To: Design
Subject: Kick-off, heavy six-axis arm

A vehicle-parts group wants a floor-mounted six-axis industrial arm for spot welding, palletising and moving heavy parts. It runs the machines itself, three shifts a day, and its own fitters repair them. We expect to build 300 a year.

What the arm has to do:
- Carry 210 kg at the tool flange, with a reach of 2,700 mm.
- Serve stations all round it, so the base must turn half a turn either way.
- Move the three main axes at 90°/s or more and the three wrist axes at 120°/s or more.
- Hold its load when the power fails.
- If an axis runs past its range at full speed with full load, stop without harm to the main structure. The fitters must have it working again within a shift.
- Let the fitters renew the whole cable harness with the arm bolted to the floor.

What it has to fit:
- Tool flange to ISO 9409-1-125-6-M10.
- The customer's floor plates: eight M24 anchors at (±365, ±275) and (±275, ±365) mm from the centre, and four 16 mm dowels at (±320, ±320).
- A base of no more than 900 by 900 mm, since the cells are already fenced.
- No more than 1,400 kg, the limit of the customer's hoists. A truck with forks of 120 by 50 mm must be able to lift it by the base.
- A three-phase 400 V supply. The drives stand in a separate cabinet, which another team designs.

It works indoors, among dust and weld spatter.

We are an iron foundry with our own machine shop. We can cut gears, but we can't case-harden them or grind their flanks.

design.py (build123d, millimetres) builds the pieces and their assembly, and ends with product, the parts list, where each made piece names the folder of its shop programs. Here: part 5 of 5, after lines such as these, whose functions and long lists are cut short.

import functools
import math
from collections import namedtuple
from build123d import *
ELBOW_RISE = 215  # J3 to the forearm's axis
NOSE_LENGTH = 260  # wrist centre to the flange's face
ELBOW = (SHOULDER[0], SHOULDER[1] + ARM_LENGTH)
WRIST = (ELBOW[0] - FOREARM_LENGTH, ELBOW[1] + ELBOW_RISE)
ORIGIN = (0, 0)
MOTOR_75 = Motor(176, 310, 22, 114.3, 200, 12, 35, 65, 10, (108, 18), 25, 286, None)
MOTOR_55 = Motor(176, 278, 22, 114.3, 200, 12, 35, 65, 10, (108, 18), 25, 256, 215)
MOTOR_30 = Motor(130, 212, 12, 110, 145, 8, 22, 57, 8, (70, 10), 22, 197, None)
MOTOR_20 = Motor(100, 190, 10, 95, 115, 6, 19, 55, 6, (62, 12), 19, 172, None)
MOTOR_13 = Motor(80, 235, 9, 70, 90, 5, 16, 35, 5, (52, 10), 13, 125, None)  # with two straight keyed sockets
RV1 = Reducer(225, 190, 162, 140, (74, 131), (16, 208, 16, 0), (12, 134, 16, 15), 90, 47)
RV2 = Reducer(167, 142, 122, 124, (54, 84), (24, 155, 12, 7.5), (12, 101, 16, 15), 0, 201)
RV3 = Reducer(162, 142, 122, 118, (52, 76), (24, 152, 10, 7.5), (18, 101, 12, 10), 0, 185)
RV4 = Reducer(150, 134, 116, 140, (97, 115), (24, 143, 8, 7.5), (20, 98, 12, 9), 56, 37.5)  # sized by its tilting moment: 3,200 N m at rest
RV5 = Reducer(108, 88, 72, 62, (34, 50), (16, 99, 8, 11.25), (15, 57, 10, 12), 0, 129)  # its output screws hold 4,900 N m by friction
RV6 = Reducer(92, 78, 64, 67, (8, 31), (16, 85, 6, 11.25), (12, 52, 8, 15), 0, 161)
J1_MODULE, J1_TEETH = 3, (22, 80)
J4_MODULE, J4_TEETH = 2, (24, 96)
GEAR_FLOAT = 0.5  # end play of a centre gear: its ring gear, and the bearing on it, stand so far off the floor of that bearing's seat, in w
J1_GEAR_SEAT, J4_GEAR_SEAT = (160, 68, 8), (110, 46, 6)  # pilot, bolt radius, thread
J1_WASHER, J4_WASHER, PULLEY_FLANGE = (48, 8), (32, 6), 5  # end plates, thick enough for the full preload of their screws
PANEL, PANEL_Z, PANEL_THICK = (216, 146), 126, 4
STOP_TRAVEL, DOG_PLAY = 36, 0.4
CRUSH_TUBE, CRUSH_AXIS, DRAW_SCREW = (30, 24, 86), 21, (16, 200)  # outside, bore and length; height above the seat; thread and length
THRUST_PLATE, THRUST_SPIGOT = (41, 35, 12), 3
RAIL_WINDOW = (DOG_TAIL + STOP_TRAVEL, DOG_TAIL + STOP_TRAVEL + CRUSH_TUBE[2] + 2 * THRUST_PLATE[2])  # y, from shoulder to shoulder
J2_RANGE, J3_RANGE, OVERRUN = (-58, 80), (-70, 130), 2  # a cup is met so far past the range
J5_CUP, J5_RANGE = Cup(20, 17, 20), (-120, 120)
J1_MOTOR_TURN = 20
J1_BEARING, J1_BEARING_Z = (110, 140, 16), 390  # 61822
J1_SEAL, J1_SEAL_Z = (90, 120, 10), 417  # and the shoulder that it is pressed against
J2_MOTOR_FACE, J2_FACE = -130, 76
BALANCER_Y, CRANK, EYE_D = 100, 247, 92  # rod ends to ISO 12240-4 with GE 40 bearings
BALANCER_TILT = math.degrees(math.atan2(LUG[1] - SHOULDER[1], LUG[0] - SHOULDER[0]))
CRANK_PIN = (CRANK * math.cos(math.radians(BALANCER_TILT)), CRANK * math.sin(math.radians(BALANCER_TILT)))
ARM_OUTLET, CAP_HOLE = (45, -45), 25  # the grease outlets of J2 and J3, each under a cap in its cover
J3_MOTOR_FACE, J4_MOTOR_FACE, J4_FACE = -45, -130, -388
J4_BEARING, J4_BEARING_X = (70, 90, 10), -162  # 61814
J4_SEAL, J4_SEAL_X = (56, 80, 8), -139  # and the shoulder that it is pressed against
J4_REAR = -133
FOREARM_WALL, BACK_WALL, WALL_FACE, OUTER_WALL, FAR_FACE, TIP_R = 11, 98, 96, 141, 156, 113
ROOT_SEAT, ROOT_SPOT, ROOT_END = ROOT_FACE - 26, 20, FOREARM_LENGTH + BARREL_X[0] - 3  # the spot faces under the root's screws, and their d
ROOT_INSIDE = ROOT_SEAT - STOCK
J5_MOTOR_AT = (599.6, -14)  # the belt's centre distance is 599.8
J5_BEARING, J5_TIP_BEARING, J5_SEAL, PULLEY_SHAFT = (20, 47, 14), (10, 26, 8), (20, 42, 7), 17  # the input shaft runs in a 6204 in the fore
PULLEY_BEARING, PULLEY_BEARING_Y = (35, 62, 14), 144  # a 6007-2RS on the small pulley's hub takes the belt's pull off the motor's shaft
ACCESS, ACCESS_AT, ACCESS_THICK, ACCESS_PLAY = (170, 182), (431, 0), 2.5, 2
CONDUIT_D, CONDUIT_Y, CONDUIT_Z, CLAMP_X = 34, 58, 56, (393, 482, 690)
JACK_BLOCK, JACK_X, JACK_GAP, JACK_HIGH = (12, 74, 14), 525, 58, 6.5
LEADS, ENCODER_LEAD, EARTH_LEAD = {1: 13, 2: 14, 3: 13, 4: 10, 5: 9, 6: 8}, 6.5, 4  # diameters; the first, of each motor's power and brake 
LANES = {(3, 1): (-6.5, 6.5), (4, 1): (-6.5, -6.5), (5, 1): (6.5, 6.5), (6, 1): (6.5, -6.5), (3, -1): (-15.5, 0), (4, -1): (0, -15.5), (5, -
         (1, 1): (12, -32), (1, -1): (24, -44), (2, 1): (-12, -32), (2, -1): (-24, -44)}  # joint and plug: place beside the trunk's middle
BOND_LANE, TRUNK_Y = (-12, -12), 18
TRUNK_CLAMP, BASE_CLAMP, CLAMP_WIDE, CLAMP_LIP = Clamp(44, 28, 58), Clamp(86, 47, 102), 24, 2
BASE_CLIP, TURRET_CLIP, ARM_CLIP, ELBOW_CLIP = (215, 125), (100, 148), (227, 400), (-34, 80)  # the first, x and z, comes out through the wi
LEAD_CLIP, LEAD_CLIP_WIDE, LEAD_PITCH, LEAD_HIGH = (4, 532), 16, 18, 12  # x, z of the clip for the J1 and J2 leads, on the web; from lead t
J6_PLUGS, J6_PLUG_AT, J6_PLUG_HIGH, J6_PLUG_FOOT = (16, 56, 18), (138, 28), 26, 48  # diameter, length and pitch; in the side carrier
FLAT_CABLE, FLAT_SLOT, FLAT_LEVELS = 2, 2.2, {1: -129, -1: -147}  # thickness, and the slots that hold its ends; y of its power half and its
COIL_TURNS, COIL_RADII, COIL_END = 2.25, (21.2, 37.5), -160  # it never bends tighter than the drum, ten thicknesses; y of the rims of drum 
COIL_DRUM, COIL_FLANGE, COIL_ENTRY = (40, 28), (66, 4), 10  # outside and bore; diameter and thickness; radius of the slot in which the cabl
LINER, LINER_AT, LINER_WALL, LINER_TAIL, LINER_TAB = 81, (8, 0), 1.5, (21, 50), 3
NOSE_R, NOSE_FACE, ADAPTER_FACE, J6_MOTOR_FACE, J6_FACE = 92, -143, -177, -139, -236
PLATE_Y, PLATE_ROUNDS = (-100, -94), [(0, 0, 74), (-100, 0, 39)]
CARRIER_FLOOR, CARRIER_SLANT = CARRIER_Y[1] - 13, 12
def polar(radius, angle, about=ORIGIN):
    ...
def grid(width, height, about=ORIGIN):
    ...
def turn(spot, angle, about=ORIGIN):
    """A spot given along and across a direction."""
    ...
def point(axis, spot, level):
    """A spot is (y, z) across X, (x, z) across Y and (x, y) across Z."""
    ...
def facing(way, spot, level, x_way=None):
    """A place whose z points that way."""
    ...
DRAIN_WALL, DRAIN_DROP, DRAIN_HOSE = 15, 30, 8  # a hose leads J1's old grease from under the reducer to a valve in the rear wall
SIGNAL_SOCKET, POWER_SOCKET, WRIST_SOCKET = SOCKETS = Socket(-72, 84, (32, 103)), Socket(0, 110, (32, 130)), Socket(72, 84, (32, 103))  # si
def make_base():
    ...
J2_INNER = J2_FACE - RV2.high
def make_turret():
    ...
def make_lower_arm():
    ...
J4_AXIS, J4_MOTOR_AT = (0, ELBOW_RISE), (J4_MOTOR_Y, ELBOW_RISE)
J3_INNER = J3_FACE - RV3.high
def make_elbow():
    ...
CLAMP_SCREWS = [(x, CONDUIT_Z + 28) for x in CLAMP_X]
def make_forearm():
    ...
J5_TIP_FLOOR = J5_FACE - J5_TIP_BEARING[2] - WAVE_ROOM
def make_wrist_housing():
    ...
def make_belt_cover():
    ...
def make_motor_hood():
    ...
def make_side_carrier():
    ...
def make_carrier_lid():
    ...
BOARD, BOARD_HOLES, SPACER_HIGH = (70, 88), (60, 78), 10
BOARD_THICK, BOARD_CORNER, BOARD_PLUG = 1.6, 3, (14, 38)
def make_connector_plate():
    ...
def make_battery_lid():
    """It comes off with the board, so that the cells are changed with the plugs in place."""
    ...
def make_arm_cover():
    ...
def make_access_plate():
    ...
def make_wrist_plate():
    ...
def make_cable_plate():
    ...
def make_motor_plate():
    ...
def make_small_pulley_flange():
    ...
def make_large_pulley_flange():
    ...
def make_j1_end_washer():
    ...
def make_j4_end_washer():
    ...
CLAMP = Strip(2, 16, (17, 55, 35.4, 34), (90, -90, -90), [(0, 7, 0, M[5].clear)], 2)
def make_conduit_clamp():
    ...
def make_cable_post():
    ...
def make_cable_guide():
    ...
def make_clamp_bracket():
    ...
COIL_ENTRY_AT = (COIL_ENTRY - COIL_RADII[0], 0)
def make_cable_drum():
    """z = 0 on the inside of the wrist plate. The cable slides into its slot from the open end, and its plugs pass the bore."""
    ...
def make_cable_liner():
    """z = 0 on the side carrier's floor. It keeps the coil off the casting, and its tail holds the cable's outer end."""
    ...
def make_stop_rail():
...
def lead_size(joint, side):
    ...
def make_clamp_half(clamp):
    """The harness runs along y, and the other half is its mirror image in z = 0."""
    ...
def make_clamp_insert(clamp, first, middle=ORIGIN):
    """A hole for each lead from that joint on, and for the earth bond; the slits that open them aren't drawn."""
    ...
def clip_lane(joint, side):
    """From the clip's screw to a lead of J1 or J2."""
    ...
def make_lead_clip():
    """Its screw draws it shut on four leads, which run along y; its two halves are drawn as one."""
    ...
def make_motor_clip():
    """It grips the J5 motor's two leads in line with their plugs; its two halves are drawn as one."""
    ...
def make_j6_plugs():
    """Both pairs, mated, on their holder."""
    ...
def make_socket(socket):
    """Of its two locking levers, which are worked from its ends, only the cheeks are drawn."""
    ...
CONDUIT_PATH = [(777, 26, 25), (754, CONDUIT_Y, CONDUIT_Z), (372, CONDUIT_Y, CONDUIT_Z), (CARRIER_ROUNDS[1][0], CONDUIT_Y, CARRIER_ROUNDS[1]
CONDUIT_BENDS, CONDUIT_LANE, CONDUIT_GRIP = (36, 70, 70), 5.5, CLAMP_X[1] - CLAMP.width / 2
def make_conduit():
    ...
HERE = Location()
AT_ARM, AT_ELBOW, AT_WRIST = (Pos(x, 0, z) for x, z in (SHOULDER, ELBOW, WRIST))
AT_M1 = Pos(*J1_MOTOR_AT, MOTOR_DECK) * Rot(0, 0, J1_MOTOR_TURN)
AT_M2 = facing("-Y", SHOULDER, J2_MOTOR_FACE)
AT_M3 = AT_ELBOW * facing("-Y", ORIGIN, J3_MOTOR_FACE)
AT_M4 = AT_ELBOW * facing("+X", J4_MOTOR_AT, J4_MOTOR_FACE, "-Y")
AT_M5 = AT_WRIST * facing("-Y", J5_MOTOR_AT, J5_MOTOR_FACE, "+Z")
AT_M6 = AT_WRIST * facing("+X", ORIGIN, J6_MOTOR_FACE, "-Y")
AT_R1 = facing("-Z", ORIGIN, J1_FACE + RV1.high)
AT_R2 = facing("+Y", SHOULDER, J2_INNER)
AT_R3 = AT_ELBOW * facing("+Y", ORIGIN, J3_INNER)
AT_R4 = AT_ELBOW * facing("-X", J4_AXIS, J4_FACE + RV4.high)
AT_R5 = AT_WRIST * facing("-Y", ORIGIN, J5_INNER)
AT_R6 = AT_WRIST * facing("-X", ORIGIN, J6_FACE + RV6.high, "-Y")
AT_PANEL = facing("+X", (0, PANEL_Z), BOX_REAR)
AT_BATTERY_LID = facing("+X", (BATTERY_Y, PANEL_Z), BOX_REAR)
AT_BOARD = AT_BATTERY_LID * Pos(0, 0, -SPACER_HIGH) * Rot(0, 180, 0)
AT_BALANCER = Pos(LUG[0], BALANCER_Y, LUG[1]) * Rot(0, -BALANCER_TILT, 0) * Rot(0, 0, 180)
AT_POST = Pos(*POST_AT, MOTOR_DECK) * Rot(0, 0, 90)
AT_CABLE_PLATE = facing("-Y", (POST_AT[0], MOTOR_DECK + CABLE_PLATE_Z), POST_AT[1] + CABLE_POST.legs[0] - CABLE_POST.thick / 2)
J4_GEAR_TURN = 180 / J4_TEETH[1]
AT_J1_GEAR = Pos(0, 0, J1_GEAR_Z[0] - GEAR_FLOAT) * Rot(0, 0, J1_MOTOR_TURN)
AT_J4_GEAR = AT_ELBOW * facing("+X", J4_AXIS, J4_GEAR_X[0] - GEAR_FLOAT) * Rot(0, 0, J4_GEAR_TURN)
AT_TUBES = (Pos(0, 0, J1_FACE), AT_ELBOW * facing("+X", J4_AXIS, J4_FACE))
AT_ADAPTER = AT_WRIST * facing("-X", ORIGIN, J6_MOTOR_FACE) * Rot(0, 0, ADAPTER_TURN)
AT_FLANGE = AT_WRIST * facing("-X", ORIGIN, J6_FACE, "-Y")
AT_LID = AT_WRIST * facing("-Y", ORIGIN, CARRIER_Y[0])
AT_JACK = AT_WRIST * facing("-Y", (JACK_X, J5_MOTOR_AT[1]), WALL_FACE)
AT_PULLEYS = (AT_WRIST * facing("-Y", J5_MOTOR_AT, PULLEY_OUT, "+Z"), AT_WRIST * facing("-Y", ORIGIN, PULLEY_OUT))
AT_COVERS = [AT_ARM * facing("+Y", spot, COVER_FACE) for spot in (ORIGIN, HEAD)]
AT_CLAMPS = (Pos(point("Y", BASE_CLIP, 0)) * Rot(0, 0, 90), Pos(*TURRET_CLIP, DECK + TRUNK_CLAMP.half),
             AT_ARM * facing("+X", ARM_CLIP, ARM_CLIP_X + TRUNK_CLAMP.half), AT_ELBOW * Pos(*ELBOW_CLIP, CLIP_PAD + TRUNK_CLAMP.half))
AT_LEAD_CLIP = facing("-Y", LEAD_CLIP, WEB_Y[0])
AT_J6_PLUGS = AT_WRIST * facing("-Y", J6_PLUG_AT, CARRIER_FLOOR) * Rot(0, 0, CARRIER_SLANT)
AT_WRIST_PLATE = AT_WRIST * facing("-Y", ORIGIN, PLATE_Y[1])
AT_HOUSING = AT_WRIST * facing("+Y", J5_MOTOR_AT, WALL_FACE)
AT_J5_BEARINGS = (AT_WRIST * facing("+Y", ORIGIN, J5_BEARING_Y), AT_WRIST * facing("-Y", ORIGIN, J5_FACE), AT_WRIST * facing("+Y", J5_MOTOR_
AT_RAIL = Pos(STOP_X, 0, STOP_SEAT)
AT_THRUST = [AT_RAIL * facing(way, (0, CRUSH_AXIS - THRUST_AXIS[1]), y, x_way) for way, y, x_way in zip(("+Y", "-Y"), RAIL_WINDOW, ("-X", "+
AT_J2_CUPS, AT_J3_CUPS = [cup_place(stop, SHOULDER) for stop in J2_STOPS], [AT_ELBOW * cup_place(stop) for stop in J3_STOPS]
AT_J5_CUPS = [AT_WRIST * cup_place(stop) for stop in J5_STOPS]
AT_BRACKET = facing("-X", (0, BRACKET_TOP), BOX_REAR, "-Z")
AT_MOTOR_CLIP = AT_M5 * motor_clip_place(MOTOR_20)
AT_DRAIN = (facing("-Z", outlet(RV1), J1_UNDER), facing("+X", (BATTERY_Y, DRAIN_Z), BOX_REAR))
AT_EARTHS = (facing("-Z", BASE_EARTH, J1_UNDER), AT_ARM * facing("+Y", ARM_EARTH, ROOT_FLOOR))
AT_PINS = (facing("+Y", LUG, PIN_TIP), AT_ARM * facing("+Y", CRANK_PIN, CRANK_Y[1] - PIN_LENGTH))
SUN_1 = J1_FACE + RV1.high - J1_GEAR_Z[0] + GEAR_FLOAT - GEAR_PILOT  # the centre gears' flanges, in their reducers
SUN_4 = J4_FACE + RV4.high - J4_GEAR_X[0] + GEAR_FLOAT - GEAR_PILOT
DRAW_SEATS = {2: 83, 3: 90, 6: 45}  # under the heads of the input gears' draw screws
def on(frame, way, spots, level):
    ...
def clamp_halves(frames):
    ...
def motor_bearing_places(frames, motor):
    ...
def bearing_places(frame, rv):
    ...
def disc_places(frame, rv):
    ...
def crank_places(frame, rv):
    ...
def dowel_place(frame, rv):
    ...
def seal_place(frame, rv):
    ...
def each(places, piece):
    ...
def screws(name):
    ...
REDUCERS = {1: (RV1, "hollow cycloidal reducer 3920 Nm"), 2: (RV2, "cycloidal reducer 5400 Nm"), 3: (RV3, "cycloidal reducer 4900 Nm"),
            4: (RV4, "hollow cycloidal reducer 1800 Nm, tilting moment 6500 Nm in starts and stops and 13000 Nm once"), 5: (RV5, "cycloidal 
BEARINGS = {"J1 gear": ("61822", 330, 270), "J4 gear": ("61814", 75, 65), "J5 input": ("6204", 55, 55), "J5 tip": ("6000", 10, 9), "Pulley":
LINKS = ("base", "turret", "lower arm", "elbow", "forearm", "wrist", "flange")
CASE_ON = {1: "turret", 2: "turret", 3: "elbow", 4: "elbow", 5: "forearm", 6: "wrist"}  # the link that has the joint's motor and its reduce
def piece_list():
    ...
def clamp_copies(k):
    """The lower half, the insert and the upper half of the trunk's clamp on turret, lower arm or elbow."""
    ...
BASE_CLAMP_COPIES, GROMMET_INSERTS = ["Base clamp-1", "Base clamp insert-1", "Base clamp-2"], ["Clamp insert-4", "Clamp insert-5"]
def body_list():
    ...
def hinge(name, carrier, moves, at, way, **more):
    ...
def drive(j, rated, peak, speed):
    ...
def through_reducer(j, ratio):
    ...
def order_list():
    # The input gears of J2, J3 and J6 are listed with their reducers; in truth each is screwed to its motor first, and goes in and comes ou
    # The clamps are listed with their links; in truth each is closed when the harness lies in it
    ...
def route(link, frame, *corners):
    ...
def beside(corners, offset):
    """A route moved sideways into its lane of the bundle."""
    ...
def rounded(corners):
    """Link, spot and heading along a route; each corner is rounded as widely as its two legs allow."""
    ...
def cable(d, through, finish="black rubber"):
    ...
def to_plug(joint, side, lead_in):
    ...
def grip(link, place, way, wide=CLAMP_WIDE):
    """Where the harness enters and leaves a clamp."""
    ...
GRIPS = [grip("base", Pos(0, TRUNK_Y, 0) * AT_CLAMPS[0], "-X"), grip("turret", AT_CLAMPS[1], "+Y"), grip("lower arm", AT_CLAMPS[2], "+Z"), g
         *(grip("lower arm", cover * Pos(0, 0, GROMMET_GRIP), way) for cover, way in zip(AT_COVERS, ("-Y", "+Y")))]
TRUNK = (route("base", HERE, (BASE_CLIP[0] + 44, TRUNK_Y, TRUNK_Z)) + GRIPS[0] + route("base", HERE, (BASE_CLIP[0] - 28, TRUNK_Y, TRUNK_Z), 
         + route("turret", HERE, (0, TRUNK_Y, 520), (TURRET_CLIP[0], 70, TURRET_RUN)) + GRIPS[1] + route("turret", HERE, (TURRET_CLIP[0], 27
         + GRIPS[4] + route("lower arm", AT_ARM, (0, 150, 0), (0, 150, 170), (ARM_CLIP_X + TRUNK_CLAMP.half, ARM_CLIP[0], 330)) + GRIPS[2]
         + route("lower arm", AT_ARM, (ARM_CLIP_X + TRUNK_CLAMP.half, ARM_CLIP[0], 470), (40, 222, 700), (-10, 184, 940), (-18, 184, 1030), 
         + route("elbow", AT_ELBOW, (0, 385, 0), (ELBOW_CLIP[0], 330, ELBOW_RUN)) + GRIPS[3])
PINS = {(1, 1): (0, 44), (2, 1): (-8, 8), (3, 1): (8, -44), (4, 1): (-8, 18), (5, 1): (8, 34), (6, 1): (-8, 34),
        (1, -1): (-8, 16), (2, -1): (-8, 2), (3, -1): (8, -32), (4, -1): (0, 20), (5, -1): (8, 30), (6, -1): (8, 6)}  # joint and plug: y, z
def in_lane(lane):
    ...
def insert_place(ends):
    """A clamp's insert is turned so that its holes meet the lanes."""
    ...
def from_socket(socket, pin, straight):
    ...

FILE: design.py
def branch(joint, side, last):
    """From where the lead leaves the bundle, at the spot last, to its plug."""
    x, y, z = last
    if joint < 3:
        clip = grip("turret", AT_LEAD_CLIP * Pos(clip_lane(joint, side), 0, LEAD_HIGH), "+Z", LEAD_CLIP_WIDE)
        u, v, _ = clip[0][1]
        beyond = {(1, 1): [(u, v, 604), (114, v, 560)], (1, -1): [(u, v, 574), (135, v, 532)],
                  (2, 1): [(u, v, 598), (-125, -38, 615), (-160, -150, 675)], (2, -1): [(u, v, 568), (-115, -43, 580), (-150, -150, 625)]}[joint, side]
        return route("turret", HERE, (x, y, 440), (u, v, 500)) + clip + route("turret", HERE, *beyond) + to_plug(joint, side, 190 if joint == 2 else 76 - 15 * side)
    x, z = x - ELBOW[0], z - ELBOW[1]
    if joint == 3:
        return route("elbow", AT_ELBOW, (x, 30, z), (100 - 8 * side, -20, 176 - 12 * side), (125 - 12 * side, -60, 25 * side + 6)) + to_plug(3, side, 110)
    if joint == 4:
        return route("elbow", AT_ELBOW, (x, -20, z), (x, -34, 132), (-66 + 16 * side, -207, 126)) + to_plug(4, side, 87 - 16 * side)
    held = [(x, CONDUIT_Y, CONDUIT_Z) for x in (CLAMP_X[2] + CLAMP.width / 2, CONDUIT_GRIP + CLAMP.width, CONDUIT_GRIP)]
    lane = beside(route("elbow", AT_ELBOW, (ELBOW_CLIP[0] - 10, 0, ELBOW_RISE), (J4_REAR, 0, ELBOW_RISE)) + route("forearm", AT_WRIST, (ROOT_SEAT, 0, 0), CONDUIT_PATH[1], *held, *CONDUIT_PATH[2:]), (0, (-1) ** joint * CONDUIT_LANE, side * CONDUIT_LANE))
    lane = route("elbow", AT_ELBOW, (x, 52 - 4 * side, z)) + lane
    if joint == 5:
        clip = grip("forearm", AT_MOTOR_CLIP * Pos(side * MOTOR_20.plug, 0, MOTOR_20.plug + 1), "-Y", LEAD_CLIP_WIDE)
        _, y, z = lane[5][1]
        return lane[:6] + route("forearm", HERE, (clip[0][1].X, y, z)) + clip + to_plug(5, side, 20)
    x, _, z = lane[-1][1]
    return lane[:-1] + route("forearm", HERE, (x, CARRIER_FLOOR - J6_PLUG_HIGH, z)) + route("forearm", AT_J6_PLUGS, (J6_PLUGS[1] / 2, side * J6_PLUGS[2] / 2, J6_PLUG_HIGH))


def coil_spot(angle):
    """x, z on the flat cable's coil, which begins at the top of the liner and ends on the drum."""
    share = max(1 - (angle - 90) / (360 * COIL_TURNS), 0) ** 1.2
    return polar(COIL_RADII[0] + share * (COIL_RADII[1] - COIL_RADII[0]), angle, (share * LINER_AT[0], 0))

def flat_cable(side):
    """One half of it: from its plug in the side carrier round the coil, into the drum, and along the J5 axis to the J6 motor's socket."""
    level, (height, aside, along) = FLAT_LEVELS[side], plug_mouth(MOTOR_13, side)
    on_level = lambda link, spot, angle: (link, (AT_WRIST * Pos(point("Y", spot, level))).position, Vector(point("Y", polar(1, angle + 90), 0)))
    tail = (route("forearm", AT_J6_PLUGS, *((-J6_PLUGS[1] / 2 - run, side * J6_PLUGS[2] / 2, J6_PLUG_HIGH) for run in (0, 12)))
            + route("forearm", AT_WRIST, *((LINER_AT[0] + x, level, COIL_RADII[1]) for x in (LINER_TAIL[1] + 14, LINER_TAIL[0]))))
    coil = [on_level("forearm", coil_spot(angle), angle) for angle in range(90, round(90 + 360 * COIL_TURNS), 45)]
    entry = [on_level("wrist", polar(COIL_ENTRY, angle, COIL_ENTRY_AT), angle) for angle in (180, 240)]
    (u, v), (x, z), socket = polar(COIL_ENTRY, 300, COIL_ENTRY_AT), turn((COIL_ENTRY, 11 - 3 * side), 300, COIL_ENTRY_AT), (J6_MOTOR_FACE + along, -aside)
    inside = route("wrist", AT_WRIST, (u, level, v), (x, level, z), (x, PLATE_Y[1], z), point("Y", socket, -height - 12), point("Y", socket, -height))
    return cable(FLAT_CABLE, rounded(tail) + coil + entry + rounded(inside))


def lead(joint, side):
    socket = SIGNAL_SOCKET if side < 0 else POWER_SOCKET if joint < 4 else WRIST_SOCKET
    trunk = in_lane(LANES[joint, side])[:5 if joint < 3 else None]
    return cable(lead_size(joint, side), rounded(from_socket(socket, PINS[joint, side], 32) + trunk + branch(joint, side, trunk[-1][1])))


def cable_list():
    battery = route("base", AT_BOARD, (*BOARD_PLUG, 8), (*BOARD_PLUG, 36)) + route("base", HERE, (320, 124, 150), (320, 92, 150), (320, 70, 176), (320, SIGNAL_SOCKET.y - 8, 176)) + from_socket(SIGNAL_SOCKET, (-8, 34), 20)[::-1]
    # Both earth leads have a loop of 0.2 m in the base, so that the connector plate and its clamp can be drawn out
    lugs = [route("base", AT_EARTHS[0] * Rot(0, 0, angle), (7, 0, 3), (40, 0, 3)) for angle in (180, 135)]
    earth = from_socket(POWER_SOCKET, (-12, 48), 22) + route("base", HERE, (290, -76, 174), (205, -76, 150), (150, -76, 90), (-70, -85, 50), (-70, -85, 130)) + lugs[0][::-1]
    trunk = in_lane(BOND_LANE)[:TRUNK.index(GRIPS[4][1]) + 1]
    x, y, z = trunk[-1][1]
    bond = (lugs[1] + route("base", HERE, (-50, -130, 110), (-50, -130, 40), (150, -84, 70), (205, -72, 96), (262, -72, 96), (262, trunk[0][1].Y, 96), (250, *tuple(trunk[0][1])[1:])) + trunk[1:]
            + route("lower arm", HERE, (x, y - 14, z)) + route("lower arm", AT_EARTHS[1], (0, 0, 90), (0, 0, TOOTHED_WASHER + 6)))
    drain = route("base", AT_DRAIN[0], (20, 0, DRAIN_DROP), (140, 0, DRAIN_DROP)) + route("base", AT_DRAIN[1], (0, 0, -130), (0, 0, -DRAIN_WALL - 15))
    return [*(lead(joint, side) for joint in LEADS for side in (1, -1)), flat_cable(1), flat_cable(-1), cable(3, rounded(battery), "red plastic"),
            cable(EARTH_LEAD, rounded(earth), "green plastic"), cable(EARTH_LEAD, rounded(bond), "green plastic"), cable(DRAIN_HOSE, rounded(drain), "clear")]


if __name__ == "__main__":
    assembly = Compound(children=[
        HERE * make_base(),  # Base-1
        AT_RAIL * make_stop_rail(),  # Stop rail-1
        AT_RAIL * make_stop_dog(),  # Stop dog-1
        *each(AT_THRUST, make_thrust_plate()),  # Thrust plate
        AT_RAIL * facing("+Y", (0, CRUSH_AXIS), RAIL_WINDOW[0] + THRUST_PLATE[2]) * make_crush_tube(),  # Crush tube-1
        AT_PANEL * make_connector_plate(),  # Connector plate-1
        AT_BRACKET * make_clamp_bracket(),  # Clamp bracket-1
        AT_PANEL * Pos(POWER_SOCKET.y, 0, PANEL_THICK) * make_socket(POWER_SOCKET),  # Power socket-1
        AT_PANEL * Pos(WRIST_SOCKET.y, 0, PANEL_THICK) * make_socket(WRIST_SOCKET),  # Wrist power socket-1
        AT_PANEL * Pos(SIGNAL_SOCKET.y, 0, PANEL_THICK) * make_socket(SIGNAL_SOCKET),  # Signal socket-1
        AT_DRAIN[0] * make_drain_elbow(),  # Drain elbow-1
        AT_DRAIN[1] * make_drain_valve(),  # Drain valve-1
        *each(AT_EARTHS, make_toothed_washer()),  # Toothed washer
        *each(clamp_halves(AT_CLAMPS[:1]), make_clamp_half(BASE_CLAMP)),  # Base clamp
        insert_place(GRIPS[0]) * make_clamp_insert(BASE_CLAMP, 1, (0, -TRUNK_Y)),  # Base clamp insert-1
        *each(on(AT_BATTERY_LID, "-Z", grid(*BOARD_HOLES), 0), hexagon(5.5, SPACER_HIGH, 3)),  # Board spacer
        AT_BOARD * make_battery_board(),  # Battery board-1
        AT_BATTERY_LID * make_battery_lid(),  # Battery lid-1
        HERE * make_turret(),  # Turret-1
        AT_TUBES[0] * make_j1_cable_tube(),  # J1 cable tube-1
        AT_TUBES[0] * Pos(0, 0, TUBE_GROOVE[1] + TUBE_GROOVE[2] / 2) * make_o_ring(tube_root(J1_TUBE), 2),  # J1 tube O-ring-1
        AT_J1_GEAR * make_j1_ring_gear(),  # J1 ring gear-1
        AT_M1 * make_j1_pinion(),  # J1 pinion-1
        AT_M1 * facing("-Z", ORIGIN, J1_PINION.outside[0][1]) * make_j1_end_washer(),  # J1 end washer-1
        Pos(0, 0, J1_BEARING_Z - GEAR_FLOAT) * raced_ring(J1_BEARING, False),  # J1 gear bearing inner ring-1
        Pos(0, 0, J1_BEARING_Z - GEAR_FLOAT) * raced_ring(J1_BEARING, True),  # J1 gear bearing outer ring-1
        facing("-Z", ORIGIN, J1_SEAL_Z) * lip_seal(*J1_SEAL),  # J1 tube seal-1
        *each(clamp_halves(AT_CLAMPS[1:]), make_clamp_half(TRUNK_CLAMP)),  # Harness clamp
        *each(map(insert_place, GRIPS[1:]), make_clamp_insert(TRUNK_CLAMP, 3)),  # Clamp insert
        AT_LEAD_CLIP * make_lead_clip(),  # Lead clip-1
        AT_POST * make_cable_post(),  # Cable post-1
        AT_CABLE_PLATE * make_cable_plate(),  # Cable plate-1
        *each(AT_J2_CUPS, make_j2_stop_cup()),  # J2 stop cup
        AT_BALANCER * make_balancer_barrel(),  # Balancer barrel-1
        AT_BALANCER * make_balancer_rod(),  # Balancer rod-1
        *each(AT_PINS, make_balancer_pin()),  # Balancer pin
        AT_PINS[1] * Pos(0, 0, CLIP_GROOVE[2] + 0.05) * make_circlip(),  # Circlip-1
        AT_ARM * make_lower_arm(),  # Lower arm-1
        *each(AT_COVERS, make_arm_cover()),  # Arm cover
        *each(AT_COVERS, make_grommet()),  # Grommet
        *each([cover * Pos(ARM_OUTLET[0], -ARM_OUTLET[1], 0) for cover in AT_COVERS], make_cover_cap()),  # Cover cap
        AT_ELBOW * make_elbow(),  # Elbow-1
        *each(AT_J3_CUPS, make_j3_stop_cup()),  # J3 stop cup
        AT_TUBES[1] * make_j4_cable_tube(),  # J4 cable tube-1
        AT_TUBES[1] * Pos(0, 0, TUBE_GROOVE[1] + TUBE_GROOVE[2] / 2) * make_o_ring(tube_root(J4_TUBE), 2),  # J4 tube O-ring-1
        AT_J4_GEAR * make_j4_ring_gear(),  # J4 ring gear-1
        AT_M4 * make_j4_pinion(),  # J4 pinion-1
        AT_M4 * facing("-Z", ORIGIN, J4_PINION.outside[0][1]) * make_j4_end_washer(),  # J4 end washer-1
        AT_ELBOW * facing("+X", J4_AXIS, J4_BEARING_X - GEAR_FLOAT) * raced_ring(J4_BEARING, False),  # J4 gear bearing inner ring-1
        AT_ELBOW * facing("+X", J4_AXIS, J4_BEARING_X - GEAR_FLOAT) * raced_ring(J4_BEARING, True),  # J4 gear bearing outer ring-1
        AT_ELBOW * facing("-X", J4_AXIS, J4_SEAL_X) * lip_seal(*J4_SEAL),  # J4 tube seal-1
        AT_WRIST * make_forearm(),  # Forearm-1
        *each(AT_J5_CUPS, make_j5_stop_cup()),  # J5 stop cup
        AT_WRIST * facing("-X", (-72, 0), ROOT_INSIDE) * make_cable_guide(),  # Cable guide-1
        AT_WRIST * facing("-Y", ACCESS_AT, WALL_FACE + ACCESS_THICK) * make_access_plate(),  # Access plate-1
        AT_WRIST * facing("-Y", J5_MOTOR_AT, WALL_FACE) * make_motor_plate(),  # Motor plate-1
        AT_JACK * make_jack_block(),  # Jack block-1
        *each(on(AT_JACK, "-X", JACK_CUTS[1].spots, -JACK_BLOCK[0] / 2), hexagon(10, 3, 6)),  # Jack nut
        AT_PULLEYS[0] * make_small_pulley(),  # Small pulley-1
        AT_PULLEYS[1] * make_large_pulley(),  # Large pulley-1
        AT_PULLEYS[0] * Pos(0, 0, -PULLEY_FLANGE) * make_small_pulley_flange(),  # Small pulley flange-1
        AT_PULLEYS[1] * Pos(0, 0, -PULLEY_FLANGE) * make_large_pulley_flange(),  # Large pulley flange-1
        AT_R5 * make_key(),  # Pulley key-1
        AT_WRIST * make_belt(),  # Belt-1
        AT_WRIST * make_belt_cover(),  # Belt cover-1
        AT_J5_BEARINGS[0] * raced_ring(J5_BEARING, False),  # J5 input bearing inner ring-1
        AT_J5_BEARINGS[0] * raced_ring(J5_BEARING, True),  # J5 input bearing outer ring-1
        AT_J5_BEARINGS[1] * raced_ring(J5_TIP_BEARING, False),  # J5 tip bearing inner ring-1
        AT_J5_BEARINGS[1] * raced_ring(J5_TIP_BEARING, True),  # J5 tip bearing outer ring-1
        AT_WRIST * facing("+Y", ORIGIN, J5_TIP_FLOOR) * make_wave_washer(),  # Wave washer-1
        AT_J5_BEARINGS[2] * raced_ring(PULLEY_BEARING, False),  # Pulley bearing inner ring-1
        AT_J5_BEARINGS[2] * raced_ring(PULLEY_BEARING, True),  # Pulley bearing outer ring-1
        AT_HOUSING * make_pulley_bearing_housing(),  # Pulley bearing housing-1
        AT_WRIST * facing("-Y", ORIGIN, FAR_FACE) * lip_seal(*J5_SEAL),  # J5 shaft seal-1
        AT_WRIST * make_conduit(),  # Conduit-1
        *each([AT_WRIST * facing("-Y", (x, z + 7), WALL_FACE, "-Z") for x, z in CLAMP_SCREWS], make_conduit_clamp()),  # Conduit clamp
        AT_WRIST * make_side_carrier(),  # Side carrier-1
        AT_J6_PLUGS * make_j6_plugs(),  # J6 plugs-1
        AT_LID * make_carrier_lid(),  # Carrier lid-1
        AT_WRIST * make_wrist_housing(),  # Wrist housing-1
        AT_WRIST_PLATE * make_wrist_plate(),  # Wrist plate-1
        AT_WRIST_PLATE * make_cable_drum(),  # Cable drum-1
        AT_WRIST * facing("-Y", LINER_AT, CARRIER_FLOOR) * make_cable_liner(),  # Cable liner-1
        AT_MOTOR_CLIP * make_motor_clip(),  # Motor clip-1
        AT_WRIST * make_motor_hood(),  # Motor hood-1
        AT_ADAPTER * make_nose_adapter(),  # Nose adapter-1
        AT_FLANGE * make_tool_flange(),  # Tool flange-1
        *each((AT_M1, AT_M3), make_motor_housing(MOTOR_55)),  # Motor 5k5 housing
        *each((AT_M1, AT_M3), make_motor_stator(MOTOR_55)),  # Motor 5k5 stator
        *each((AT_M1, AT_M3), make_motor_rotor(MOTOR_55)),  # Motor 5k5 rotor
        *each((AT_M1, AT_M3), make_motor_brake(MOTOR_55)),  # Motor 5k5 brake
        *each((AT_M1, AT_M3), make_motor_encoder(MOTOR_55)),  # Motor 5k5 encoder
        *each([frame * Pos(0, 0, 1) * Rot(180, 0, 0) for frame in (AT_M1, AT_M3)], make_motor_seal(MOTOR_55)),  # Motor 5k5 seal
        *each(motor_bearing_places((AT_M1, AT_M3), MOTOR_55), make_motor_bearing(MOTOR_55)),  # Motor 5k5 bearing
        AT_M2 * make_motor_housing(MOTOR_75),  # Motor 7k5 housing-1
        AT_M2 * make_motor_stator(MOTOR_75),  # Motor 7k5 stator-1
        AT_M2 * make_motor_rotor(MOTOR_75),  # Motor 7k5 rotor-1
        AT_M2 * make_motor_brake(MOTOR_75),  # Motor 7k5 brake-1
        AT_M2 * make_motor_encoder(MOTOR_75),  # Motor 7k5 encoder-1
        AT_M2 * facing("-Z", ORIGIN, 1) * make_motor_seal(MOTOR_75),  # Motor 7k5 seal-1
        *each(motor_bearing_places([AT_M2], MOTOR_75), make_motor_bearing(MOTOR_75)),  # Motor 7k5 bearing
        AT_M4 * make_motor_housing(MOTOR_30),  # Motor 3k0 housing-1
        AT_M4 * make_motor_stator(MOTOR_30),  # Motor 3k0 stator-1
        AT_M4 * make_motor_rotor(MOTOR_30),  # Motor 3k0 rotor-1
        AT_M4 * make_motor_brake(MOTOR_30),  # Motor 3k0 brake-1
        AT_M4 * make_motor_encoder(MOTOR_30),  # Motor 3k0 encoder-1
        AT_M4 * facing("-Z", ORIGIN, 1) * make_motor_seal(MOTOR_30),  # Motor 3k0 seal-1
        *each(motor_bearing_places([AT_M4], MOTOR_30), make_motor_bearing(MOTOR_30)),  # Motor 3k0 bearing
        AT_M5 * make_motor_housing(MOTOR_20),  # Motor 2k0 housing-1
        AT_M5 * make_motor_stator(MOTOR_20),  # Motor 2k0 stator-1
        AT_M5 * make_motor_rotor(MOTOR_20),  # Motor 2k0 rotor-1
        AT_M5 * make_motor_brake(MOTOR_20),  # Motor 2k0 brake-1
        AT_M5 * make_motor_encoder(MOTOR_20),  # Motor 2k0 encoder-1
        AT_M5 * facing("-Z", ORIGIN, 1) * make_motor_seal(MOTOR_20),  # Motor 2k0 seal-1
        *each(motor_bearing_places([AT_M5], MOTOR_20), make_motor_bearing(MOTOR_20)),  # Motor 2k0 bearing
        AT_M6 * make_motor_housing(MOTOR_13),  # Motor 1k3 housing-1
        AT_M6 * make_motor_stator(MOTOR_13),  # Motor 1k3 stator-1
        AT_M6 * make_motor_rotor(MOTOR_13),  # Motor 1k3 rotor-1
        AT_M6 * make_motor_brake(MOTOR_13),  # Motor 1k3 brake-1
        AT_M6 * make_motor_encoder(MOTOR_13),  # Motor 1k3 encoder-1
        AT_M6 * facing("-Z", ORIGIN, 1) * make_motor_seal(MOTOR_13),  # Motor 1k3 seal-1
        *each(motor_bearing_places([AT_M6], MOTOR_13), make_motor_bearing(MOTOR_13)),  # Motor 1k3 bearing
        *each([frame * eye_place(MOTOR_55) for frame in (AT_M1, AT_M3)], make_eye_bolt()),  # Eye bolt
        AT_R1 * make_reducer_case(RV1),  # J1 reducer case-1
        AT_R1 * make_reducer_carrier(RV1),  # J1 reducer carrier-1
        AT_R1 * Rot(0, 0, -J1_MOTOR_TURN) * make_centre_gear(RV1, J1_GEAR_SEAT, SUN_1),  # J1 reducer input gear-1
        AT_R1 * Pos(0, 0, layout(RV1).start) * make_centre_bearing(RV1),  # J1 reducer centre bearing-1
        dowel_place(AT_R1, RV1) * make_dowel(RV1),  # J1 dowel-1
        *each(bearing_places(AT_R1, RV1), make_reducer_bearing(RV1)),  # J1 reducer main bearing
        *each(disc_places(AT_R1, RV1), make_reducer_disc(RV1)),  # J1 reducer disc
        *each(crank_places(AT_R1, RV1), make_reducer_crank(RV1)),  # J1 reducer crank
        seal_place(AT_R1, RV1) * make_reducer_seal(RV1),  # J1 reducer seal-1
        AT_R1 * Pos(0, 0, o_ring(RV1)[2]) * make_o_ring(*o_ring(RV1)[:2]),  # J1 O-ring-1
        AT_R2 * make_reducer_case(RV2),  # J2 reducer case-1
        AT_R2 * make_reducer_carrier(RV2),  # J2 reducer carrier-1
        AT_R2 * make_input_gear(RV2, MOTOR_75, J2_MOTOR_FACE - J2_INNER, DRAW_SEATS[2]),  # J2 reducer input gear-1
        dowel_place(AT_R2, RV2) * make_dowel(RV2),  # J2 dowel-1
        *each(bearing_places(AT_R2, RV2), make_reducer_bearing(RV2)),  # J2 reducer main bearing
        *each(disc_places(AT_R2, RV2), make_reducer_disc(RV2)),  # J2 reducer disc
        *each(crank_places(AT_R2, RV2), make_reducer_crank(RV2)),  # J2 reducer crank
        seal_place(AT_R2, RV2) * make_reducer_seal(RV2),  # J2 reducer seal-1
        AT_R2 * Pos(0, 0, o_ring(RV2)[2]) * make_o_ring(*o_ring(RV2)[:2]),  # J2 O-ring-1
        AT_R3 * make_reducer_case(RV3),  # J3 reducer case-1
        AT_R3 * make_reducer_carrier(RV3),  # J3 reducer carrier-1
        AT_R3 * make_input_gear(RV3, MOTOR_55, J3_MOTOR_FACE - J3_INNER, DRAW_SEATS[3]),  # J3 reducer input gear-1
        dowel_place(AT_R3, RV3) * make_dowel(RV3),  # J3 dowel-1
        *each(bearing_places(AT_R3, RV3), make_reducer_bearing(RV3)),  # J3 reducer main bearing
        *each(disc_places(AT_R3, RV3), make_reducer_disc(RV3)),  # J3 reducer disc
        *each(crank_places(AT_R3, RV3), make_reducer_crank(RV3)),  # J3 reducer crank
        seal_place(AT_R3, RV3) * make_reducer_seal(RV3),  # J3 reducer seal-1
        AT_R3 * Pos(0, 0, o_ring(RV3)[2]) * make_o_ring(*o_ring(RV3)[:2]),  # J3 O-ring-1
        AT_R4 * make_reducer_case(RV4),  # J4 reducer case-1
        AT_R4 * make_reducer_carrier(RV4),  # J4 reducer carrier-1
        AT_R4 * Rot(0, 0, -J4_GEAR_TURN) * make_centre_gear(RV4, J4_GEAR_SEAT, SUN_4),  # J4 reducer input gear-1
        AT_R4 * Pos(0, 0, layout(RV4).start) * make_centre_bearing(RV4),  # J4 reducer centre bearing-1
        dowel_place(AT_R4, RV4) * make_dowel(RV4),  # J4 dowel-1
        *each(bearing_places(AT_R4, RV4), make_reducer_bearing(RV4)),  # J4 reducer main bearing
        *each(disc_places(AT_R4, RV4), make_reducer_disc(RV4)),  # J4 reducer disc
        *each(crank_places(AT_R4, RV4), make_reducer_crank(RV4)),  # J4 reducer crank
        seal_place(AT_R4, RV4) * make_reducer_seal(RV4),  # J4 reducer seal-1
        AT_R4 * Pos(0, 0, o_ring(RV4)[2]) * make_o_ring(*o_ring(RV4)[:2]),  # J4 O-ring-1
        AT_R5 * make_reducer_case(RV5),  # J5 reducer case-1
        AT_R5 * make_reducer_carrier(RV5),  # J5 reducer carrier-1
        AT_R5 * make_j5_input_shaft(),  # J5 reducer input gear-1
        dowel_place(AT_R5, RV5) * make_dowel(RV5),  # J5 dowel-1
        *each(bearing_places(AT_R5, RV5), make_reducer_bearing(RV5)),  # J5 reducer main bearing
        *each(disc_places(AT_R5, RV5), make_reducer_disc(RV5)),  # J5 reducer disc
        *each(crank_places(AT_R5, RV5), make_reducer_crank(RV5)),  # J5 reducer crank
        seal_place(AT_R5, RV5) * make_reducer_seal(RV5),  # J5 reducer seal-1
        AT_R5 * Pos(0, 0, o_ring(RV5)[2]) * make_o_ring(*o_ring(RV5)[:2]),  # J5 O-ring-1
        AT_R6 * make_reducer_case(RV6),  # J6 reducer case-1
        AT_R6 * make_reducer_carrier(RV6),  # J6 reducer carrier-1
        AT_R6 * make_input_gear(RV6, MOTOR_13, J6_FACE + RV6.high - J6_MOTOR_FACE, DRAW_SEATS[6]),  # J6 reducer input gear-1
        dowel_place(AT_R6, RV6) * make_dowel(RV6),  # J6 dowel-1
        *each(bearing_places(AT_R6, RV6), make_reducer_bearing(RV6)),  # J6 reducer main bearing
        *each(disc_places(AT_R6, RV6), make_reducer_disc(RV6)),  # J6 reducer disc
        *each(crank_places(AT_R6, RV6), make_reducer_crank(RV6)),  # J6 reducer crank
        seal_place(AT_R6, RV6) * make_reducer_seal(RV6),  # J6 reducer seal-1
        AT_R6 * Pos(0, 0, o_ring(RV6)[2]) * make_o_ring(*o_ring(RV6)[:2]),  # J6 O-ring-1
        *screws("J1 base screw"),  # J1 base screw
        *screws("Rail screw"),  # Rail screw
        *screws("Dog draw screw"),  # Dog draw screw
        *screws("Base clamp screw"),  # Base clamp screw
        *screws("Bracket screw"),  # Bracket screw
        *screws("Panel screw"),  # Panel screw
        *screws("Socket screw"),  # Socket screw
        *screws("Battery lid screw"),  # Battery lid screw
        *screws("Spacer screw"),  # Spacer screw
        *screws("Board screw"),  # Board screw
        *screws("Base earth screw"),  # Base earth screw
        *screws("J1 case screw"),  # J1 case screw
        *screws("J1 gear screw"),  # J1 gear screw
        *screws("J1 pinion screw"),  # J1 pinion screw
        *screws("J1 motor screw"),  # J1 motor screw
        *screws("Post screw"),  # Post screw
        *screws("Cable plate screw"),  # Cable plate screw
        *screws("Pin lock screw"),  # Pin lock screw
        *screws("Turret grease plug"),  # Turret grease plug
        *screws("Turret clamp screw"),  # Turret clamp screw
        *screws("Lead clip screw"),  # Lead clip screw
        *screws("J2 cup screw"),  # J2 cup screw
        *screws("J2 case screw"),  # J2 case screw

        *screws("J2 motor screw"),  # J2 motor screw
        *screws("J2 draw screw"),  # J2 draw screw
        *screws("J2 arm screw"),  # J2 arm screw
        *screws("J3 arm screw"),  # J3 arm screw
        *screws("Arm earth screw"),  # Arm earth screw
        *screws("Arm grease plug"),  # Arm grease plug
        *screws("Arm clamp screw"),  # Arm clamp screw
        *screws("Arm cover screw"),  # Arm cover screw
        *screws("J3 case screw"),  # J3 case screw
        *screws("J3 motor screw"),  # J3 motor screw
        *screws("J3 draw screw"),  # J3 draw screw
        *screws("Elbow grease plug"),  # Elbow grease plug
        *screws("Elbow clamp screw"),  # Elbow clamp screw
        *screws("J3 cup screw"),  # J3 cup screw
        *screws("J4 case screw"),  # J4 case screw
        *screws("J4 gear screw"),  # J4 gear screw
        *screws("J4 pinion screw"),  # J4 pinion screw
        *screws("J4 motor screw"),  # J4 motor screw
        *screws("Forearm screw"),  # Forearm screw
        *screws("Guide screw"),  # Guide screw
        *screws("J5 cup screw"),  # J5 cup screw
        *screws("J5 case screw"),  # J5 case screw
        *screws("J5 grease plug"),  # J5 grease plug
        *screws("Bearing housing screw"),  # Bearing housing screw
        *screws("J5 motor screw"),  # J5 motor screw
        *screws("Motor clip screw"),  # Motor clip screw
        *screws("Motor plate screw"),  # Motor plate screw
        *screws("Jack block screw"),  # Jack block screw
        *screws("Jack screw"),  # Jack screw
        *screws("Small pulley screw"),  # Small pulley screw
        *screws("Large pulley screw"),  # Large pulley screw
        *screws("Belt cover screw"),  # Belt cover screw
        *screws("Access screw"),  # Access screw
        *screws("Clamp screw"),  # Clamp screw
        *screws("Carrier screw"),  # Carrier screw
        *screws("Lid screw"),  # Lid screw
        *screws("J6 plug screw"),  # J6 plug screw
        *screws("Liner screw"),  # Liner screw
        *screws("Drum screw"),  # Drum screw
        *screws("Wrist screw"),  # Wrist screw
        *screws("Wrist grease plug"),  # Wrist grease plug
        *screws("Wrist plate screw"),  # Wrist plate screw
        *screws("Hood screw"),  # Hood screw
        *screws("J6 case screw"),  # J6 case screw
        *screws("J6 grease plug"),  # J6 grease plug
        *screws("J6 motor screw"),  # J6 motor screw
        *screws("J6 draw screw"),  # J6 draw screw
        *screws("Flange screw"),  # Flange screw
        *screws("Flange grease plug"),  # Flange grease plug
    ])
    product = {
        "name": "Six-axis heavy payload industrial arm, 210 kg, 2,700 mm",
        "yearly": 300,
        "pieces": piece_list(),
        "bodies": body_list(),
        # Seals, dowels and the key are drawn at their nominal sizes, without the oversize that their standards give them
        "joins": [*([f"{name} bearing inner ring-1", f"{shaft}-1", "press"] for name, shaft in zip(BEARINGS, ("J1 ring gear", "J4 ring gear", "J5 reducer input gear", "J5 reducer input gear", "Small pulley"))),
                  ["J1 tube seal-1", "Turret-1", "press"], ["J4 tube seal-1", "Elbow-1", "press"], ["J5 shaft seal-1", "Forearm-1", "press"], ["Pulley key-1", "J5 reducer input gear-1", "press"],
                  *([f"Cover cap-{k}", f"Arm cover-{k}", "press"] for k in (1, 2)), *([insert, half, "clamp"] for _, insert, half in (BASE_CLAMP_COPIES, *map(clamp_copies, (1, 2, 3)))),
                  *([f"J{j} dowel-1", f"J{j} reducer carrier-1", "press"] for j in REDUCERS)],
        # The motors' flanges, the reducers' output faces and the covers are closed with liquid gasket, which is neither a piece nor a join here
        "joints": [
            hinge("J1", "base", "turret", AT_R1, "+Z", range=[-180, 180]),
            hinge("J2", "turret", "lower arm", AT_R2, "-Y", range=list(J2_RANGE)),  # plus leans forward
            hinge("J3", "lower arm", "elbow", AT_R3, "+Y", range=list(J3_RANGE)),  # plus lifts the forearm
            hinge("J4", "elbow", "forearm", AT_R4, "-X", range=[-200, 200]),
            hinge("J5", "forearm", "wrist", AT_R5, "+Y", range=list(J5_RANGE)),
            hinge("J6", "wrist", "flange", AT_R6, "-X", range=[-360, 360]),
            hinge("J1 centre gear", "turret", "J1 centre gear", AT_J1_GEAR, "+Z"), hinge("J1 rotor", "turret", "J1 rotor", AT_M1, "+Z"),
            hinge("J2 rotor", "turret", "J2 rotor", AT_M2, "-Y"), hinge("J3 rotor", "elbow", "J3 rotor", AT_M3, "+Y"),
            hinge("J4 centre gear", "elbow", "J4 centre gear", AT_J4_GEAR, "-X"), hinge("J4 rotor", "elbow", "J4 rotor", AT_M4, "-X"),
            hinge("J5 input", "forearm", "J5 input", AT_R5, "+Y"), hinge("J5 rotor", "forearm", "J5 rotor", AT_M5, "+Y"), hinge("J6 rotor", "wrist", "J6 rotor", AT_M6, "-X"),
            hinge("balancer", "turret", "balancer", AT_BALANCER, "+Y"),
            {"name": "balancer rod", "type": "slide", "on": "balancer", "moves": "balancer rod", "at": list(AT_BALANCER.position), "axis": list(point("Y", polar(-1, BALANCER_TILT), 0))},
            {"name": "stop dog", "type": "slide", "on": "base", "moves": "stop dog", "at": list(AT_RAIL.position), "axis": [0, 1, 0], "range": [-STOP_TRAVEL, STOP_TRAVEL]},
        ],
        "stops": [{"joint": "stop dog", "at": STOP_TRAVEL, "between": ["Stop dog-1", "Thrust plate-1"]}, {"joint": "stop dog", "at": -STOP_TRAVEL, "between": ["Dog draw screw-1", "Thrust plate-2"]}],
        "followers": [{"joint": "stop dog", "between": ["Stop dog-1", "Turret-1"], "pushed": True}],
        "loops": [{"between": ["balancer rod", "lower arm"], "at": list((AT_ARM * Pos(CRANK_PIN[0], BALANCER_Y, CRANK_PIN[1])).position), "axis": [0, 1, 0]}],
        "couples": [
            *(through_reducer(j, (1 if CASE_ON[j] == LINKS[j - 1] else -1) * rv.ratio) for j, (rv, _) in REDUCERS.items()),
            {"follows": "J1 rotor", "drive": "J1 centre gear", "ratio": -J1_TEETH[1] / J1_TEETH[0], "between": ["J1 pinion-1", "J1 ring gear-1"]},
            {"follows": "J4 rotor", "drive": "J4 centre gear", "ratio": -J4_TEETH[1] / J4_TEETH[0], "between": ["J4 pinion-1", "J4 ring gear-1"]},
            {"follows": "J5 rotor", "drive": "J5 input", "between": ["Small pulley-1", "Large pulley-1"], "belt": "Belt-1"},
        ],
        # Each rating is the reducer's, but J4's, whose larger reducer is held to its motor's. Motor x ratio x 0.8 gives more: 4,790, 7,720, 5,180, 1,380, 1,240 and 620 N m, and three times that at the peak, where the drives limit the current.
        # Each brake holds 1.5 times its motor's rating or more.
        # The balancer's 1,159 mm2 pull with 23 kN when the arm is upright. Its 245 mm stroke to 80 degrees pushes 0.28 l into 2.16 l of nitrogen: 237 bar if slow, 266 bar and 31 kN if fast.
        # There it takes 6,700 to 7,500 of the 11,800 N m of weight and payload, and it keeps J2 under 5,200 N m in every pose. It is listed as a free slide, since its gas is no coil spring
        "drives": [drive(1, 3920, 9800, 100), drive(2, 5400, 13500, 90), drive(3, 4900, 12250, 95), drive(4, 1300, 3250, 120), drive(5, 1200, 3000, 120), drive(6, 600, 1500, 190)],
        "tools": [{"on": "Tool flange-1", "at": [WRIST[0] - NOSE_LENGTH, 0, WRIST[1]], "payload_kg": 210}],
        # Supply: the cabinet (left out) takes 3 x 400 V, 22 A (15 kVA) through a 32 A breaker. Its rails reach the arm at the three sockets on the base:
        #   motor rail, 560 V DC bus through six servo drives -> power socket (J1 to J3, 70 A) or wrist power socket (J4 to J6, 40 A) -> one lead a motor, with its earth core. Rated / peak amps of motor and drive, and cores:
        #     J1 and J3 16 / 48 A, 4 x 2.5 mm2; J2 21 / 63 A, 4 x 4 mm2; J4 8.5 / 26 A, 4 x 1.5 mm2; J5 5.7 / 17 A, 4 x 1 mm2; J6 3.7 / 11 A, 4 x 0.75 mm2
        #   brake rail, 24 V, fused at 10 A -> a brake output on each drive -> wrist power socket -> a 0.75 mm2 pair in the motor's lead -> spring-applied brake (1.1 A at J1 to J3, 0.6 A at J4 to J6)
        #   encoder rail, 5 V 0.2 A from each drive -> signal socket -> one shielded lead a motor, with pairs for supply, RS-485, battery and winding thermistor -> absolute encoder
        #   back-up rail, 3.6 V 0.4 mA from the battery board's two cells -> battery lead -> signal socket, where the six battery pairs are bridged
        #   earth: power socket and its housing -> earth lead -> screw in the base -> bonding lead -> screw in the lower arm; the other links through their motors' earth cores.
        #     The leads' ring lugs, and the brake pairs from the J1 to J3 leads across to the wrist power socket, aren't drawn
        # The leads are torsion cable for 360 degrees a metre either way. The shortest free lengths between the grips: J1 0.57 m (320 degrees a metre), J2 0.66 m (120), J3 0.51 m (255), J4 0.67 m (300).
        # J6's two end at plugs in the side carrier. From there a flat cable for ten million bends at ten thicknesses, with a plug at each end, takes J5's turn in its coil and goes on to the motor's sockets.
        # The stop buttons on pendant and cabinet and the gate switch open two channels of the cabinet's safety relay, which takes the drives' torque off (STO),
        # drops the mains contactor and opens the brake rail, so that all six brakes close. The arm has no fan and no button of its own. The last entry is the J1 drain hose.
        "cables": cable_list(),
        "order": order_list(),
        "show": [{"move": {"J1": -35, "J2": 45, "J3": -5, "J5": -40}, "seconds": 1.4}, {"move": {"J2": 5, "J3": 15, "J5": -95, "J6": 90}, "seconds": 1.1},
                 {"move": {"J1": 100, "J2": -25, "J3": 35, "J4": 120, "J5": 60, "J6": -180}, "seconds": 1.8}, {"move": {"J2": 50, "J3": 10, "J4": 0, "J5": -50, "J6": 0}, "seconds": 1.4},
                 {"move": {"J1": 0, "J2": 0, "J3": 0, "J5": 0}, "seconds": 1.5}],
        "stands": False,
        "mounted": ["Base-1"],
        "spec": {"grams": 1250000,
                 "volts": 400, "mates": [["Tool flange-1", "PCD 125"]], "loads": [{"on": "Tool flange-1", "newtons": 2060, "way": [0, 0, -1]}]},
    }
